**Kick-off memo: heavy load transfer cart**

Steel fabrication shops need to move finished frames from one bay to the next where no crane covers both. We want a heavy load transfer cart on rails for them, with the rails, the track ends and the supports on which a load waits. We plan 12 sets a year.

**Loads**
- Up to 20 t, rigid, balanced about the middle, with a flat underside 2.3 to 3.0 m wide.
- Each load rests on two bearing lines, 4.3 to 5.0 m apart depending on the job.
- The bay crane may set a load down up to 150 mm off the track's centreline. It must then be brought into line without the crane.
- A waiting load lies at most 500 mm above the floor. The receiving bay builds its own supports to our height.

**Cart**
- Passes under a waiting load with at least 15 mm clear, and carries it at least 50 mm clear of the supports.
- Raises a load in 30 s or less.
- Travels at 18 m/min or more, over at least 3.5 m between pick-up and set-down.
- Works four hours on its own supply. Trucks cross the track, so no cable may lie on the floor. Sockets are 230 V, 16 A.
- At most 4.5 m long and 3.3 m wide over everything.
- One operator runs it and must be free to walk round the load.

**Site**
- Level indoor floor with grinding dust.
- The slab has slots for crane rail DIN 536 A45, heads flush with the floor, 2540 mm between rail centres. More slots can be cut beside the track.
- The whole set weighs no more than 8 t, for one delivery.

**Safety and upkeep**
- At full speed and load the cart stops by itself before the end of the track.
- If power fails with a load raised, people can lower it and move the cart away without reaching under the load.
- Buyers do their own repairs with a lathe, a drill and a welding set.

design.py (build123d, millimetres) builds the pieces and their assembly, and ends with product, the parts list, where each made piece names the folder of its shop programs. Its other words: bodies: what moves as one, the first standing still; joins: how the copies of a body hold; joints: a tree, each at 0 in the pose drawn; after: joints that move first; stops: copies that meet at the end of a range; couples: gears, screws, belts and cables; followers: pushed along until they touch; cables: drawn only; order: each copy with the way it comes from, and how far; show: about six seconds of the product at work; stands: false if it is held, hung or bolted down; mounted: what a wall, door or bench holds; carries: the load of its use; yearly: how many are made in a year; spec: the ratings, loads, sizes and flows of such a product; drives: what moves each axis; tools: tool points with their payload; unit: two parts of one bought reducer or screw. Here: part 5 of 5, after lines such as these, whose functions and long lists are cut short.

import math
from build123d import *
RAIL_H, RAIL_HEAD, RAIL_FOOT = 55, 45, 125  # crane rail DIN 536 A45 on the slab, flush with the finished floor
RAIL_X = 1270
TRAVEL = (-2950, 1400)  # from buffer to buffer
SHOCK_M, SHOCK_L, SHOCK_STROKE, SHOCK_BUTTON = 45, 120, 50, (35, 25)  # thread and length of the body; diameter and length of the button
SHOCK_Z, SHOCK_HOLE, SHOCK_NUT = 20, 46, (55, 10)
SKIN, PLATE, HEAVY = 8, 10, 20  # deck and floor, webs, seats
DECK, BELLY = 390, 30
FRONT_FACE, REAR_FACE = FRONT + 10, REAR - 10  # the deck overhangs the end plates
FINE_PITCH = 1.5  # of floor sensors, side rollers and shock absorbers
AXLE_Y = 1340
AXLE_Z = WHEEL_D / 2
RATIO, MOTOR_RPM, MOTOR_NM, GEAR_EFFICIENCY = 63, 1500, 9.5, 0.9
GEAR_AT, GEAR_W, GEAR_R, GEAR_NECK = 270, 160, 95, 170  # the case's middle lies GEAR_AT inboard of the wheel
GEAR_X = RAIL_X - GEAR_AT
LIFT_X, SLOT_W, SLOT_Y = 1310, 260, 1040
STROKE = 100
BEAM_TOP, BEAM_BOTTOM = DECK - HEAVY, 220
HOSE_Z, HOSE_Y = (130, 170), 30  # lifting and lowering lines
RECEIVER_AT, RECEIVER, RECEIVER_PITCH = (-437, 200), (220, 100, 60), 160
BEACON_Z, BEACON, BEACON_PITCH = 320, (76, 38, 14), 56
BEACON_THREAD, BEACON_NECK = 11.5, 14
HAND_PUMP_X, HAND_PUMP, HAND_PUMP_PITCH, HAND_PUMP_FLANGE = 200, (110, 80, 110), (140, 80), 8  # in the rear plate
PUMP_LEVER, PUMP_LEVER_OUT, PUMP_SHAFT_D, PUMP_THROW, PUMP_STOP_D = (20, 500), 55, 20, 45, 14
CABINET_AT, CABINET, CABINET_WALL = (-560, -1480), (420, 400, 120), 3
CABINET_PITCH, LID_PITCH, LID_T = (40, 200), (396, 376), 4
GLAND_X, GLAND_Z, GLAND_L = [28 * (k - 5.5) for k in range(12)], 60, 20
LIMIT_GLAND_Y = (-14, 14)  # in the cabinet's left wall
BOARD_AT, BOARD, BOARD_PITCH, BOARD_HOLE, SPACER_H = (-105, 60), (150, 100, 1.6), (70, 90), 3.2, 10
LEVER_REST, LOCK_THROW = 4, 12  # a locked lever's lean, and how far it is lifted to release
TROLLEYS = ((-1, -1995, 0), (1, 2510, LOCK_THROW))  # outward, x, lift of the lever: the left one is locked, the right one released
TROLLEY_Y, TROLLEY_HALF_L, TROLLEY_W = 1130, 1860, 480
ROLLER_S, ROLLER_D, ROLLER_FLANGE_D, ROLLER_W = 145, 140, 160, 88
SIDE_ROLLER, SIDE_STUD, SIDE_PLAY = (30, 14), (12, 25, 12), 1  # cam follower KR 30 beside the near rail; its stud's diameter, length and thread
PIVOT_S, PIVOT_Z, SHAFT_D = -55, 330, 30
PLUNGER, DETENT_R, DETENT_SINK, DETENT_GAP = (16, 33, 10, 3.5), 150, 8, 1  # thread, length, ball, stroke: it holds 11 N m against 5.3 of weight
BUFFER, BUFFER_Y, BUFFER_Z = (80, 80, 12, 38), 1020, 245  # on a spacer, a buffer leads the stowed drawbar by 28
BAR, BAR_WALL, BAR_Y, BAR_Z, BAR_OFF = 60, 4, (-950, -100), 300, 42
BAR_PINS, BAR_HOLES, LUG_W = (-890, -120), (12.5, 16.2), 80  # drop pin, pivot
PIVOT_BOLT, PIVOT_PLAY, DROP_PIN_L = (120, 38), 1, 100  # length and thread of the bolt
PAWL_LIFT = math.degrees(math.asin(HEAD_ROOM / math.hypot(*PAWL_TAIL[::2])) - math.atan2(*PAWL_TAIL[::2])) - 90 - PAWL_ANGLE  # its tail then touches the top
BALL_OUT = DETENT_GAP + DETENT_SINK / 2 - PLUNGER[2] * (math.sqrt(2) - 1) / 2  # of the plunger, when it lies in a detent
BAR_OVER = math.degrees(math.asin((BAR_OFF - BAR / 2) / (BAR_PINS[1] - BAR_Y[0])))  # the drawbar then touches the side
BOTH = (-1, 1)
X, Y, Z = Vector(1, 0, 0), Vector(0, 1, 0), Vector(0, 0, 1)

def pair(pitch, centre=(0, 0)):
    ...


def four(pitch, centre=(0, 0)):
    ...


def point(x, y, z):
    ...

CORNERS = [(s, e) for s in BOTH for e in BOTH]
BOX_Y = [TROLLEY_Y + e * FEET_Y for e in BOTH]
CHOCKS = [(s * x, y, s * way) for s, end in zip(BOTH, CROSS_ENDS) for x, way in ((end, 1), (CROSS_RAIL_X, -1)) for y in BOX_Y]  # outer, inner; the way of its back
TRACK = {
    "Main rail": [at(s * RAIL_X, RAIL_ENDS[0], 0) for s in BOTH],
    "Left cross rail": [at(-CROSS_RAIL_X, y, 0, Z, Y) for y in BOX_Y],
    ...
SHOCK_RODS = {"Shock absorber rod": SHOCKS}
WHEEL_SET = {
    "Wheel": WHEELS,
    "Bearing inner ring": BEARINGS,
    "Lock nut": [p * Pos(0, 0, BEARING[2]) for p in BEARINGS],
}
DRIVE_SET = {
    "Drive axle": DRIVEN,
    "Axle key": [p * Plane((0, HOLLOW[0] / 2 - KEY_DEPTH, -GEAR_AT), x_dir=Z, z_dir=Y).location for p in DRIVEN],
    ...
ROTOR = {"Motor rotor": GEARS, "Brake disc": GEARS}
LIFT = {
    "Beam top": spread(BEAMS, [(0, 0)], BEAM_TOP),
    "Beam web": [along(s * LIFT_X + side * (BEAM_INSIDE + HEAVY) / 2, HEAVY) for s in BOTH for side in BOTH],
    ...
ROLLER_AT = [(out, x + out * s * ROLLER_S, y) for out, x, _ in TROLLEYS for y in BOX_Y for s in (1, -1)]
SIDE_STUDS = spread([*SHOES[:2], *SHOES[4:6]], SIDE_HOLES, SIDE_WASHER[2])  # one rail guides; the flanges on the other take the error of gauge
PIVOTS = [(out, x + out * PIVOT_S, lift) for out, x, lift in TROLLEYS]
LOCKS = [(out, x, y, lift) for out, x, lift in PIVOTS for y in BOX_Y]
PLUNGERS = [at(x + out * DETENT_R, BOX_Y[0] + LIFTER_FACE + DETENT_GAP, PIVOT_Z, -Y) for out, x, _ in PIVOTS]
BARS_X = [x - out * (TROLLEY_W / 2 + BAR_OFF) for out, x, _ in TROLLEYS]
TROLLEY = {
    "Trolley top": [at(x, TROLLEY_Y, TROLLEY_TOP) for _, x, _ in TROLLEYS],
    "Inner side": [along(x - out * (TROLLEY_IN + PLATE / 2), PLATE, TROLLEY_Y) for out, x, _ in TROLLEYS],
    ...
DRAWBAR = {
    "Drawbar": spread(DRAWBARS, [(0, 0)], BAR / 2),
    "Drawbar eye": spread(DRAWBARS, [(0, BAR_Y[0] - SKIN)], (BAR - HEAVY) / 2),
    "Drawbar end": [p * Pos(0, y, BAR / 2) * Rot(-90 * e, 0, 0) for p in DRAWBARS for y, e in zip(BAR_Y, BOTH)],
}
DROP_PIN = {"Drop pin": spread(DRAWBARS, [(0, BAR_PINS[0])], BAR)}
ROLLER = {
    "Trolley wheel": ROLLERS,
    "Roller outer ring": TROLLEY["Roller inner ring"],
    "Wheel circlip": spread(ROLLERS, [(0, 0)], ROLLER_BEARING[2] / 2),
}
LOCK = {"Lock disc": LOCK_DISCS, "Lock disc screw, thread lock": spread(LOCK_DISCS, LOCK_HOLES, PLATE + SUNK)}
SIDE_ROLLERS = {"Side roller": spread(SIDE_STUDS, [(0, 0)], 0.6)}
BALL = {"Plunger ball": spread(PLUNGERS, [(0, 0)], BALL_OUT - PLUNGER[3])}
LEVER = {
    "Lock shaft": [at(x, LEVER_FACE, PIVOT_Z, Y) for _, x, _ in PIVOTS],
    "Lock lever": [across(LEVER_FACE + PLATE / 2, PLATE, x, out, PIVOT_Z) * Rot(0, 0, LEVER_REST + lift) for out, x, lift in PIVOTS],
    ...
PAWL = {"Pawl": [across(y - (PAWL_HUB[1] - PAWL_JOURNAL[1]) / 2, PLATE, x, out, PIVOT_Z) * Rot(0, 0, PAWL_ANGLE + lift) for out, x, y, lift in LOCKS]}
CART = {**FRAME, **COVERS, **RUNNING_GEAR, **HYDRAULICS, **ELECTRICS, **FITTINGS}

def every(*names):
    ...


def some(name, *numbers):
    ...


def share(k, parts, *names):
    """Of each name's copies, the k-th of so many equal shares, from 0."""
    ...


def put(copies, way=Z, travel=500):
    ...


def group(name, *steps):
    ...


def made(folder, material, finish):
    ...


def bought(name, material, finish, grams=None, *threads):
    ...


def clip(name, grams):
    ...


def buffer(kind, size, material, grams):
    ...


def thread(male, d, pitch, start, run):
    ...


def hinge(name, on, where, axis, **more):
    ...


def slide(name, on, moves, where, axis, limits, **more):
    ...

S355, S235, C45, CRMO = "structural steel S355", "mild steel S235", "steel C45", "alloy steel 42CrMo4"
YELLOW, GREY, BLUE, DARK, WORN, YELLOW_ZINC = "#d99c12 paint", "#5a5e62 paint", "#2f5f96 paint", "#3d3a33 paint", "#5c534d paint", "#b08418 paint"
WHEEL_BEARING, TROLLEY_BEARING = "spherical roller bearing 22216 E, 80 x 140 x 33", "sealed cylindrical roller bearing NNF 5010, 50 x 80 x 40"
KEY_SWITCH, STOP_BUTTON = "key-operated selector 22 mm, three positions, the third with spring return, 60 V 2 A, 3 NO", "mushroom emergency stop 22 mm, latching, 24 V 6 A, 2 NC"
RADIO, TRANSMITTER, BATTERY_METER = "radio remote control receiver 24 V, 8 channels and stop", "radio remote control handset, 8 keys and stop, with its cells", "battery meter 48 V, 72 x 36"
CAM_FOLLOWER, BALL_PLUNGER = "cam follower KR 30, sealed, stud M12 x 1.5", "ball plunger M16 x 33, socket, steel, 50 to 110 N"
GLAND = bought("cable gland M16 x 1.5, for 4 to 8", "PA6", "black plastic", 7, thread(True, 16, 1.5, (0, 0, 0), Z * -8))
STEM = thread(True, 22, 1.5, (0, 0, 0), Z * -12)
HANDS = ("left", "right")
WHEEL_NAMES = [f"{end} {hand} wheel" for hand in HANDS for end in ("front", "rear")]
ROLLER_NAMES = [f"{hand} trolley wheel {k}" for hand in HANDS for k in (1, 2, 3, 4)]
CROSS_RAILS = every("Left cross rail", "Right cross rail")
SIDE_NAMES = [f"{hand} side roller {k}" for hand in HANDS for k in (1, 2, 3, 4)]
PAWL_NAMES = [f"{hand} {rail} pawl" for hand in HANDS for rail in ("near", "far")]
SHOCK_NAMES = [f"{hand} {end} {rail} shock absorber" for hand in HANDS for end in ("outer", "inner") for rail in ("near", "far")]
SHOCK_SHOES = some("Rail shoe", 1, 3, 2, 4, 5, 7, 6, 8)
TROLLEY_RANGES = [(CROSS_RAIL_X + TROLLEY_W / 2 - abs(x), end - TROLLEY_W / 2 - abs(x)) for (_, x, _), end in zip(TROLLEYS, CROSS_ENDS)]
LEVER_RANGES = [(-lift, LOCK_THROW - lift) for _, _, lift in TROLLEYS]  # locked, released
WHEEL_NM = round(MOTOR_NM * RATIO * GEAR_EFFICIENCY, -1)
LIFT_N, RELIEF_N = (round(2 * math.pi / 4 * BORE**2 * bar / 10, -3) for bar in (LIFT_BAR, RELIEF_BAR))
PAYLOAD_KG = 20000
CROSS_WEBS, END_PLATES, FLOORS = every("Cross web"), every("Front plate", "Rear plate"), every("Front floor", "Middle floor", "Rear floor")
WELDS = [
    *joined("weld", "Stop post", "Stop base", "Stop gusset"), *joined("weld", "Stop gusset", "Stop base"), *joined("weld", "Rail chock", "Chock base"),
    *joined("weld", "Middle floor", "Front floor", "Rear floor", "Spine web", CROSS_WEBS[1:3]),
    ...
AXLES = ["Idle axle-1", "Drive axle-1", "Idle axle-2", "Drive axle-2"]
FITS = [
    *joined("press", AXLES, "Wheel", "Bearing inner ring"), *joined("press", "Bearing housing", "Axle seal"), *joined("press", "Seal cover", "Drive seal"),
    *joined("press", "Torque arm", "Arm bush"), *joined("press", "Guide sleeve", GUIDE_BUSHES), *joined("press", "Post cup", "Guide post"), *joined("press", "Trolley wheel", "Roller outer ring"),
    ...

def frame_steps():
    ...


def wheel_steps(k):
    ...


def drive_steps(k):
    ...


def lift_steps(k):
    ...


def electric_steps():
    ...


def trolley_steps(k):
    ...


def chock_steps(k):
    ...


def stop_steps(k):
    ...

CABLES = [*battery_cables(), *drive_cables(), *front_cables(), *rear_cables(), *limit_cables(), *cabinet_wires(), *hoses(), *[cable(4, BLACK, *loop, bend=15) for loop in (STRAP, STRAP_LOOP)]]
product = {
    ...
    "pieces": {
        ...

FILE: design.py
        "Busbar": bought("insulated busbar 250 A, four studs M10", "PA6-GF30 V0", "black plastic", 350),
        "Charger": bought("three-stage battery charger, 230 V in, 48 V 50 A out", "aluminium 6063-T6", "aluminium", 7000),
        "Horn": bought("warning horn 24 V 5 W", "ABS", "black plastic", 200),
        "Motor controller": bought("brushless motor controller 48 V, 40 A, 100 A peak, CAN", "aluminium A380", "black paint", 1200),
        "Unit screw, nylon patch": {"bought": "ISO4762 M6x12"},
        "Earth lug": bought("crimp ring lug M6, 4 mm2", "copper", "tin", 2),
        "Earth screw": {"bought": "ISO4762 M6x8", "finish": "zinc steel"},
        "Control cabinet": bought("enclosure 420 x 400 x 120, IP65", "PC V0", "light grey plastic", 1900, *[thread(False, 6, 1, (x, y, CABINET[2]), Z * -14) for x, y in four(LID_PITCH)],
                                  *[thread(False, 16, 1.5, (x, e * CABINET[1] / 2, GLAND_Z), Y * -5 * e) for e in BOTH for x in GLAND_X],
                                  *[thread(False, 16, 1.5, (-CABINET[0] / 2, y, GLAND_Z), X * 5) for y in LIMIT_GLAND_Y]),
        "Cabinet lid": bought("clear lid for enclosure 420 x 400", "PC V0", "clear", 800),
        "Cabinet gland": GLAND,
        "Cabinet screw": {"bought": "ISO4762 M6x16"},
        "Lid screw": {"bought": "ISO4762 M6x16"},
        "Device screw": {"bought": "ISO4762 M4x8"},
        "Terminal rail": bought("terminal rail, 12 groups of plug-in terminals 2.5 mm2", "PA6 V0", "grey plastic", 600),
        "Converter": bought("DC-DC converter 48 V to 24 V, 200 W, with input fuse, remote on/off and cut-off at 42 V", "aluminium 5052-H32", "aluminium", 650),
        "PLC": bought("compact PLC 24 V, 18 inputs, 12 outputs, CAN", "PC-ABS V0", "dark grey plastic", 400),
        "Safety relay": bought("safety relay 24 V, 6 A, with four two-channel inputs", "PA6 V0", "yellow plastic", 250),
        "Limit relay": bought("safety relay 24 V, 6 A, with two two-channel inputs, a signal output for each, automatic reset", "PA6 V0", "yellow plastic", 180),
        "Meter fuse": bought("fuse terminal with ceramic fuse 5 x 20, 1 A, 125 V DC", "PA6 V0", "grey plastic", 25),
        "Board spacer": bought("hexagon standoff M3 x 10, male and female", "brass C360", "brass", 2, thread(True, 3, 0.5, (0, 0, 0), Z * -4), thread(False, 3, 0.5, (0, 0, SPACER_H), Z * -7)),
        "Relay board": made("relay_board", "FR4", "green"),
        "Board screw": {"bought": "ISO7380 M3x6"},
        "Control panel": made("control_panel", S235, YELLOW),
        "Blank panel": made("blank_panel", S235, YELLOW),
        "Name plate": made("name_plate", S235, YELLOW),
        "Panel screw": {"bought": "ISO7380 M6x12", "finish": YELLOW_ZINC},
        "Key switch": bought(KEY_SWITCH, "PA6", "black plastic", 30, STEM),
        "Switch key": bought(KEY_SWITCH, "nickel silver", "chrome", 18),
        "Key contacts": bought(KEY_SWITCH, "PA6", "grey plastic", 20),
        "Emergency stop button": bought(STOP_BUTTON, "PA6", "red plastic", 28, STEM),
        "Stop contacts": bought(STOP_BUTTON, "PA6", "grey plastic", 28),
        "Green lamp": bought("signal lamp 22 mm, LED, 24 V, green", "PC", "#19c878 plastic", 17, STEM),
        "Yellow lamp": bought("signal lamp 22 mm, LED, 24 V, yellow", "PC", "#ffe45a plastic", 17, STEM),
        "Panel nut": bought("panel lock nut M22 x 1.5", "PA6", "grey plastic", 3, thread(False, 22, 1.5, (0, 0, 0), Z * 5)),
        "Receiver base": bought(RADIO, "PA6-GF30", "black plastic", 450, *[thread(False, 4, 0.7, (x, y, 0), Z * 12) for x, y in pair(RECEIVER_PITCH)]),
        "Receiver cover": bought(RADIO, "PA6-GF30", "#d9a81e plastic", 150),
        "Receiver screw": {"bought": "ISO4762 M4x12"},
        "Panel gland": GLAND,
        "Gland nut": bought("gland lock nut M16 x 1.5", "PA6", "black plastic", 2, thread(False, 16, 1.5, (0, 0, 0), Z * 4)),
        "Charging inlet": bought("panel inlet for the charger, 230 V 16 A, with earth", "PA6-GF30 V0", "black plastic", 60),
        "Inlet screw": {"bought": "ISO7380 M4x8", "finish": "blackened steel"},
        "Battery meter": bought(BATTERY_METER, "PC", "black plastic", 70),
        "Meter clamp": bought("panel clamp for instruments 66 x 30", "PC", "black plastic", 10),
        "Name plate screw, nylon patch": {"bought": "ISO7380 M4x8"},
        "Warning lamp": bought("amber LED warning lamp 24 V 3 W", "PC", "#ffb420 plastic", 45, *[thread(False, 4, 0.7, (x, y, 0), Z * BEACON_THREAD) for x, y in pair(BEACON_PITCH)]),
        "Lamp screw": {"bought": "ISO4762 M4x20"},
        "Handset": bought(TRANSMITTER, "PA6-GF30", "black plastic", 280),
        "Handset keys": bought(TRANSMITTER, "PC", "light grey plastic", 20),
        "Trolley top": made("trolley_top", S355, YELLOW),
        "Inner side": made("inner_side", S355, YELLOW),
        "Outer side": made("outer_side", S355, YELLOW),
        "Trolley cheek": made("trolley_cheek", S355, YELLOW),
        "End shelf": made("end_shelf", S355, YELLOW),
        "Lever end": made("lever_end", S355, YELLOW),
        "Far end": made("far_end", S355, YELLOW),
        "End band": made("end_band", S355, YELLOW),
        "End sill": made("end_sill", S355, YELLOW),
        "End belly": made("end_belly", S355, YELLOW),
        "Middle belly": made("middle_belly", S355, YELLOW),
        "Drawbar lug": made("drawbar_lug", S355, YELLOW),
        "Drawbar rest": made("drawbar_rest", S355, YELLOW),
        "Drawbar": made("drawbar", S355, YELLOW),
        "Drawbar end": made("drawbar_end", S355, YELLOW),
        "Drawbar eye": made("drawbar_eye", S355, YELLOW),
        "Trolley mat": made("trolley_mat", "rubber NBR", "#6b6561 rubber"),
        "Trolley plate": made("name_plate", S235, YELLOW),
        "Trolley plate screw, nylon patch": {"bought": "ISO7380 M4x8"},
        "Drop pin": bought("headed pin ISO 2341 A 12 x 100", "mild steel S235", "zinc steel", 98),
        "Pivot bolt": bought("hexagon bolt with plain shank, M16 x 120, 8.8", "steel C45", "zinc steel", 220, thread(True, 16, 2, (0, 0, -PIVOT_BOLT[0]), Z * PIVOT_BOLT[1])),
        "Pivot washer": {"bought": "ISO7089 M16"},
        "Pivot nut": {"bought": "ISO7040 M16"},
        "Trolley buffer": buffer("rubber", BUFFER, "rubber NR", 600),
        "Buffer spacer": made("buffer_spacer", S235, "black paint"),
        "Buffer nut": {"bought": "ISO4035 M12"},
        "Shaft bush": bought("flanged plain bush 30 x 34 x 26, flange 42, plastic", "filled pa6 with solid lubricant", "dark grey plastic", 9),
        "Trolley wheel": made("trolley_wheel", CRMO, "steel"),
        "Wheel pin": made("wheel_pin", CRMO, "steel"),
        "Wheel spacer": made("wheel_spacer", S355, "zinc steel"),
        "Roller inner ring": bought(TROLLEY_BEARING, "bearing steel 100Cr6", "steel", 420),
        "Roller outer ring": bought(TROLLEY_BEARING, "bearing steel 100Cr6", "steel", 340),
        "Pin circlip": clip("shaft circlip DIN 471 50 x 2, groove 47 x 2.15", 10),
        "Wheel circlip": clip("bore circlip DIN 472 80 x 2.5, groove 83.5 x 2.65", 22),
        "Rail shoe": made("rail_shoe", C45, "blackened steel"),
        "Shoe screw, thread lock": {"bought": "ISO4762 M8x20"},
        "Side roller washer": {"bought": "ISO7089 M12"},
        "Side roller stud, thread lock": bought(CAM_FOLLOWER, "bearing steel 100Cr6", "steel", 60, thread(True, SIDE_STUD[0], FINE_PITCH, (0, 0, -SIDE_STUD[1]), Z * SIDE_STUD[2])),
        "Side roller": bought(CAM_FOLLOWER, "bearing steel 100Cr6", "steel", 30),
        "Lock disc": made("lock_disc", S355, "zinc steel"),
        "Lock disc screw, thread lock": {"bought": "ISO10642 M8x20"},
        "Lock shaft": made("lock_shaft", S235, YELLOW),
        "Lock lever": made("lock_lever", S235, YELLOW),
        "Lever handle": made("lever_handle", S235, YELLOW),
        "Pawl hub": made("pawl_hub", S235, YELLOW),
        "Pawl": made("pawl", S355, "zinc steel"),
        "Pawl lifter": made("pawl_lifter", S355, YELLOW),
        "Lifter pin": made("lever_handle", S235, YELLOW),
        "Ball plunger, thread lock": bought(BALL_PLUNGER, "mild steel", "blackened steel", 40, thread(True, PLUNGER[0], 2, (0, 0, -PLUNGER[1]), Z * PLUNGER[1])),
        "Plunger ball": bought(BALL_PLUNGER, "hardened steel", "hardened steel", 4),
        "Pawl set screw, thread lock": {"bought": "ISO4026 M10x12"},
    },
    "bodies": {
        "track": every(*TRACK),
        "cart": every(*CART),
        "pump lever": every("Hand pump lever"),
        **{name: share(k, 4, *WHEEL_SET) + (share(k // 2, 2, *DRIVE_SET) if k % 2 else [AXLES[k]]) for k, name in enumerate(WHEEL_NAMES)},
        **{f"{hand} {what}": share(k, 2, *parts) for what, parts in (("rotor", ROTOR), ("lift", LIFT), ("trolley", TROLLEY), ("lock lever", LEVER), ("plunger", BALL), ("drawbar", DRAWBAR), ("drop pin", DROP_PIN)) for k, hand in enumerate(HANDS)},
        **{name: share(k, 8, *ROLLER) + (share(k // 2, 4, *LOCK) if k % 2 else []) for k, name in enumerate(ROLLER_NAMES)},
        **{name: [copy] for names, parts in ((SIDE_NAMES, SIDE_ROLLERS), (PAWL_NAMES, PAWL), (SHOCK_NAMES, SHOCK_RODS)) for name, copy in zip(names, every(*parts))},
    },
    "joins": WELDS + FITS,

    "joints": [
        slide("travel", "track", "cart", (-RAIL_X, AXLE_Y, 0), Y, TRAVEL, lifts_off=True),
        *[hinge(name, "cart", (s * RAIL_X, e * AXLE_Y, AXLE_Z), -X) for name, (s, e) in zip(WHEEL_NAMES, CORNERS)],
        *[hinge(f"{hand} rotor", "cart", (s * GEAR_X, AXLE_Y + GEAR_NECK, AXLE_Z), Y) for hand, s in zip(HANDS, BOTH)],
        *[slide(f"{hand} lift", "cart", f"{hand} lift", (s * LIFT_X, 0, BEAM_TOP), Z, (0, STROKE)) for hand, s in zip(HANDS, BOTH)],
        hinge("pump lever", "cart", (HAND_PUMP_X, REAR_FACE, HOSE_Z[0]), -Y, range=[0, PUMP_THROW], holds_by="hand"),
        # The trolleys are pushed or towed from chock to chock, loaded at 0.3 m/s at most.
        *[slide(name, "track", name, (x, y, SHOCK_Z), way * X, (0, SHOCK_STROKE)) for name, (x, y, way) in zip(SHOCK_NAMES, CHOCKS)],
        *[slide(f"{hand} trolley", "track", f"{hand} trolley", (x, BOX_Y[0], 0), out * X, limits, lifts_off=True, **({} if lift else {"after": {f"{hand} lock lever": LOCK_THROW}}))
          for hand, (out, x, lift), limits in zip(HANDS, TROLLEYS, TROLLEY_RANGES)],
        *[hinge(name, f"{HANDS[k // 4]} trolley", (x, y, ROLLER_D / 2), Y) for k, (name, (_, x, y)) in enumerate(zip(ROLLER_NAMES, ROLLER_AT))],
        *[hinge(name, f"{HANDS[k // 4]} trolley", tuple(stud.position - Z * RAIL_H), Z) for k, (name, stud) in enumerate(zip(SIDE_NAMES, SIDE_STUDS))],
        # The plunger holds a lever released or locked. Locked, each pawl rides on its disc until a notch comes, and drops in by its weight.
        *[hinge(f"{hand} lock lever", f"{hand} trolley", (x, BOX_Y[0], PIVOT_Z), -out * Y, range=list(limits), holds_by=[f"Plunger ball-{k + 1}", f"Pawl lifter-{2 * k + 1}"])
          for k, (hand, (out, x, _), limits) in enumerate(zip(HANDS, PIVOTS, LEVER_RANGES))],
        *[slide(f"{hand} plunger", f"{hand} trolley", f"{hand} plunger", tuple(body.position - Z * RAIL_H), Y, (BALL_OUT - PLUNGER[3], BALL_OUT)) for hand, body in zip(HANDS, PLUNGERS)],
        *[hinge(name, f"{HANDS[k // 2]} lock lever", (x, y, PIVOT_Z), -out * Y, range=[0, PAWL_LIFT - lift]) for k, (name, (out, x, y, lift)) in enumerate(zip(PAWL_NAMES, LOCKS))],
        # A drawbar swings out once its drop pin is pulled and the cart has left.
        *[slide(f"{hand} drop pin", f"{hand} trolley", f"{hand} drop pin", (x, TROLLEY_Y + BAR_PINS[0], BAR_Z), Z, (0, DROP_PIN_L + 10), loose=True) for hand, x in zip(HANDS, BARS_X)],
        *[hinge(f"{hand} drawbar", f"{hand} trolley", (x, TROLLEY_Y + BAR_PINS[1], BAR_Z), -s * Z, range=[-BAR_OVER, 180 + BAR_OVER], after={"travel": TRAVEL[0]}) for hand, s, x in zip(HANDS, BOTH, BARS_X)],
    ],
    "stops": [
        *[{"joint": "travel", "at": end, "between": [plate, buffer]} for end, plate, buffer in zip(TRAVEL, END_PLATES, some("Stop buffer", 1, 3))],
        *[{"joint": "pump lever", "at": end, "between": every("Hand pump lever", "Hand pump")} for end in (0, PUMP_THROW)],
        *[{"joint": name, "at": end, "between": share(k, 8, "Shock absorber rod", "Shock absorber")} for k, name in enumerate(SHOCK_NAMES) for end in (0, SHOCK_STROKE)],
        *[stop for k, name in enumerate(PAWL_NAMES) for stop in (
            {"joint": name, "at": 0, "between": [f"Pawl-{k + 1}", f"Lifter pin-{k + 1}"]},
            {"joint": name, "at": PAWL_LIFT - LOCKS[k][3], "between": [f"Pawl-{k + 1}", f"Trolley top-{k // 2 + 1}"]})],
        *[stop for k, hand in enumerate(HANDS) for stop in (
            {"joint": f"{hand} lift", "at": 0, "between": [f"Beam web-{2 * k + 1}", f"Trough rib-{2 * k + 1}"]},
            {"joint": f"{hand} lift", "at": STROKE, "between": [f"Cylinder rod-{2 * k + 1}", f"Cylinder barrel-{2 * k + 1}"]},
            {"joint": f"{hand} trolley", "at": TROLLEY_RANGES[k][0], "between": [f"Rail shoe-{4 * k + 2}", f"Shock absorber rod-{4 * k + 3}"]},
            {"joint": f"{hand} trolley", "at": TROLLEY_RANGES[k][1], "between": [f"Rail shoe-{4 * k + 1}", f"Shock absorber rod-{4 * k + 1}"]},
            *[{"joint": f"{hand} lock lever", "at": end, "between": [f"Pawl lifter-{2 * k + 1}", f"Trolley top-{k + 1}"]} for end in LEVER_RANGES[k]],
            *[{"joint": f"{hand} drawbar", "at": end, "between": [f"Drawbar-{k + 1}", f"Inner side-{k + 1}"]} for end in (-BAR_OVER, 180 + BAR_OVER)])],
    ],
    "couples": [
        *[{"follows": name, "drive": "travel", "between": [f"Wheel-{k + 1}", f"Main rail-{k // 2 + 1}"], "friction": True} for k, name in enumerate(WHEEL_NAMES)],
        *[{"follows": f"{hand} rotor", "drive": f"rear {hand} wheel", "ratio": RATIO, "between": [f"Motor rotor-{k + 1}", f"Gearbox output-{k + 1}"], "unit": True} for k, hand in enumerate(HANDS)],
        *[{"follows": name, "drive": f"{HANDS[k // 4]} trolley", "between": [f"Trolley wheel-{k + 1}", CROSS_RAILS[k // 2]], "friction": True} for k, name in enumerate(ROLLER_NAMES)],
    ],
    "followers": [
        *[{"joint": f"{hand} plunger", "between": [f"Plunger ball-{k + 1}", f"Pawl lifter-{2 * k + 1}"], "toward": -1} for k, hand in enumerate(HANDS)],
        *[{"joint": name, "between": [copy, shoe], "toward": -1} for name, copy, shoe in zip(SHOCK_NAMES, every(*SHOCK_RODS), SHOCK_SHOES)],
    ],
    "drives": [
        *[{"joint": f"rear {hand} wheel", "by": share(k, 2, "Motor stator", "Motor rotor"), "rated": WHEEL_NM, "peak": 2 * WHEEL_NM, "speed": round(6 * MOTOR_RPM / RATIO), "brake": True} for k, hand in enumerate(HANDS)],
        *[{"joint": f"{hand} lift", "by": [f"Cylinder barrel-{2 * k + 1}", f"Cylinder rod-{2 * k + 1}"], "rated": LIFT_N, "peak": RELIEF_N, "speed": 5, "brake": True} for k, hand in enumerate(HANDS)],
    ],
    "tools": [{"on": f"Long lift plate-{k + 1}", "at": point(s * LIFT_X, 0, DECK + SKIN), "payload_kg": PAYLOAD_KG / 2} for k, s in enumerate(BOTH)],
    # The one load lies either on the lifts, whose short plates stand highest, or on the trolleys; it is listed on both
    "carries": [{"on": every(name), "newtons": round(9.81 * PAYLOAD_KG)} for name in ("Short lift plate", "Trolley mat")],
    # Supply rails
    #   48 V, 400 Ah, free of the frame: two strings of four blocks, each with a fuse of 150 A on its plus post -> main fuse 200 A
    #     -> isolator, turned and locked from outside at the rear -> main contactor -> busbars; 72 A travelling, 150 A starting, 50 A lifting; 50 mm2
    #   24 V, 8 A: isolator -> fuse 10 A (2.5 mm2; 5.3 A) -> converter, for PLC, safety and limit relays, relay board, receiver, lamps and sensors
    #     the key switch (off, run, override) turns the converter on; with the key out, or under 42 V, all of these are dead and the main contactor is open
    #   230 V, 14 A: inlet, earthed to the frame -> charger with its own mains fuse (3 x 2.5 mm2) -> fuse 70 A -> isolator; 50 A, 16 mm2
    # Loads and inputs
    #   travel motors, 36 A rated, 75 A peak: each on its controller by three phases (16 mm2); busbars -> controllers (35 mm2)
    #   encoders: to their controller's plug; controllers: CAN and enable from PLC and safety relay
    #   brakes, 1.3 A each: both poles of K1 on the relay board, through the safety relay; a 33 V suppressor lets them close in 0.06 s
    #   pump motor, 50 A: busbars -> its contactor (35 mm2), whose coil is on K2; lifting and lowering valves, 1 A each: K3 and K4
    #   horn: K5; both warning lamps: K6; green and yellow lamps: PLC outputs; battery meter: 48 V from the 10 A fuse through its own of 1 A (0.75 mm2)
    #   four lift sensors, two travel sensors, receiver, the limit relay's two signals and the charger's interlock: PLC inputs
    #   stop button, the receiver's stop channel and the limit relay's contacts: two channels each on the safety relay, which drops main contactor, brakes and valves
    #   both limit switches: two channels each on the limit relay; two contacts of the key switch lie across its two (6 x 0.5 mm2)
    #   over a sensor flag the cart slows to 3 m/min and stops by its encoders; the rear limit switch loses the rail 120 past the trolleys' middle
    #   past a limit, the key is held on override against its spring and the safety relay resets; the limit relay's signal names the end,
    #     and the PLC lets the cart only creep away from it; stop button and radio stop still act
    #   it travels only with both lifts up or both down; each of these is one sensor on and the other off, so a dead sensor stops it
    # Oil
    #   pump, 6 l/min -> 4/3 valve -> divider -> four hoses -> holding valves -> pistons: 100 bar at the rated load, 5 mm/s
    #   rod sides -> four hoses -> the divider's return manifold -> the hand pump's change-over valve -> 4/3 valve -> tank; pressure on these opens the holding valves
    # Without power, from behind the cart
    #   change-over valve turned: tank -> hand pump -> rod sides, 45 bar at 160 N on the lever; the pistons empty through the 4/3 valve's float centre, in 41 double strokes
    #   the brakes' release screws are turned in through the slots in the rear plate; hauling the cart off by a towing eye needs a hand winch, which the set still lacks
    "cables": CABLES,
    "order": [
        put(CROSS_RAILS + every("Main rail", "Sensor flag")), *[step for k in range(8) for step in chock_steps(k)],
        *[step for k in range(4) for step in stop_steps(k)],
        group("cart", *frame_steps(), *[step for k in range(4) for step in wheel_steps(k)], *drive_steps(0), *drive_steps(1), *lift_steps(0), *lift_steps(1), *electric_steps()),
        put(["@cart"]), put(every("Handset", "Handset keys")),
        *[step for k, hand in enumerate(HANDS) for step in (group(f"{hand} trolley", *trolley_steps(k)), put([f"@{hand} trolley"]))],
    ],
    "show": [
        {"light": True, "seconds": 0.3},
        {"move": {"travel": TROLLEY_Y, "right trolley": -math.pi * ROLLER_D}, "seconds": 1.3},
        {"move": {"right lock lever": -LOCK_THROW}, "seconds": 0.3},
        {"move": {"left lift": STROKE, "right lift": STROKE}, "seconds": 1.1},
        {"move": {"travel": TRAVEL[0] + 200}, "seconds": 2},
        {"move": {"left lift": 0, "right lift": 0}, "seconds": 0.8},
        {"move": {"travel": 0}, "seconds": 1.2},
    ],
    "stands": False,
    # The site's floor, rail clips and anchors are not drawn
    "mounted": CROSS_RAILS + every("Main rail", "Stop base", "Chock base", "Sensor flag"),
    "spec": {"grams": 7000000, "volts": 48, "watts": 3000, "run_hours": 4},
}
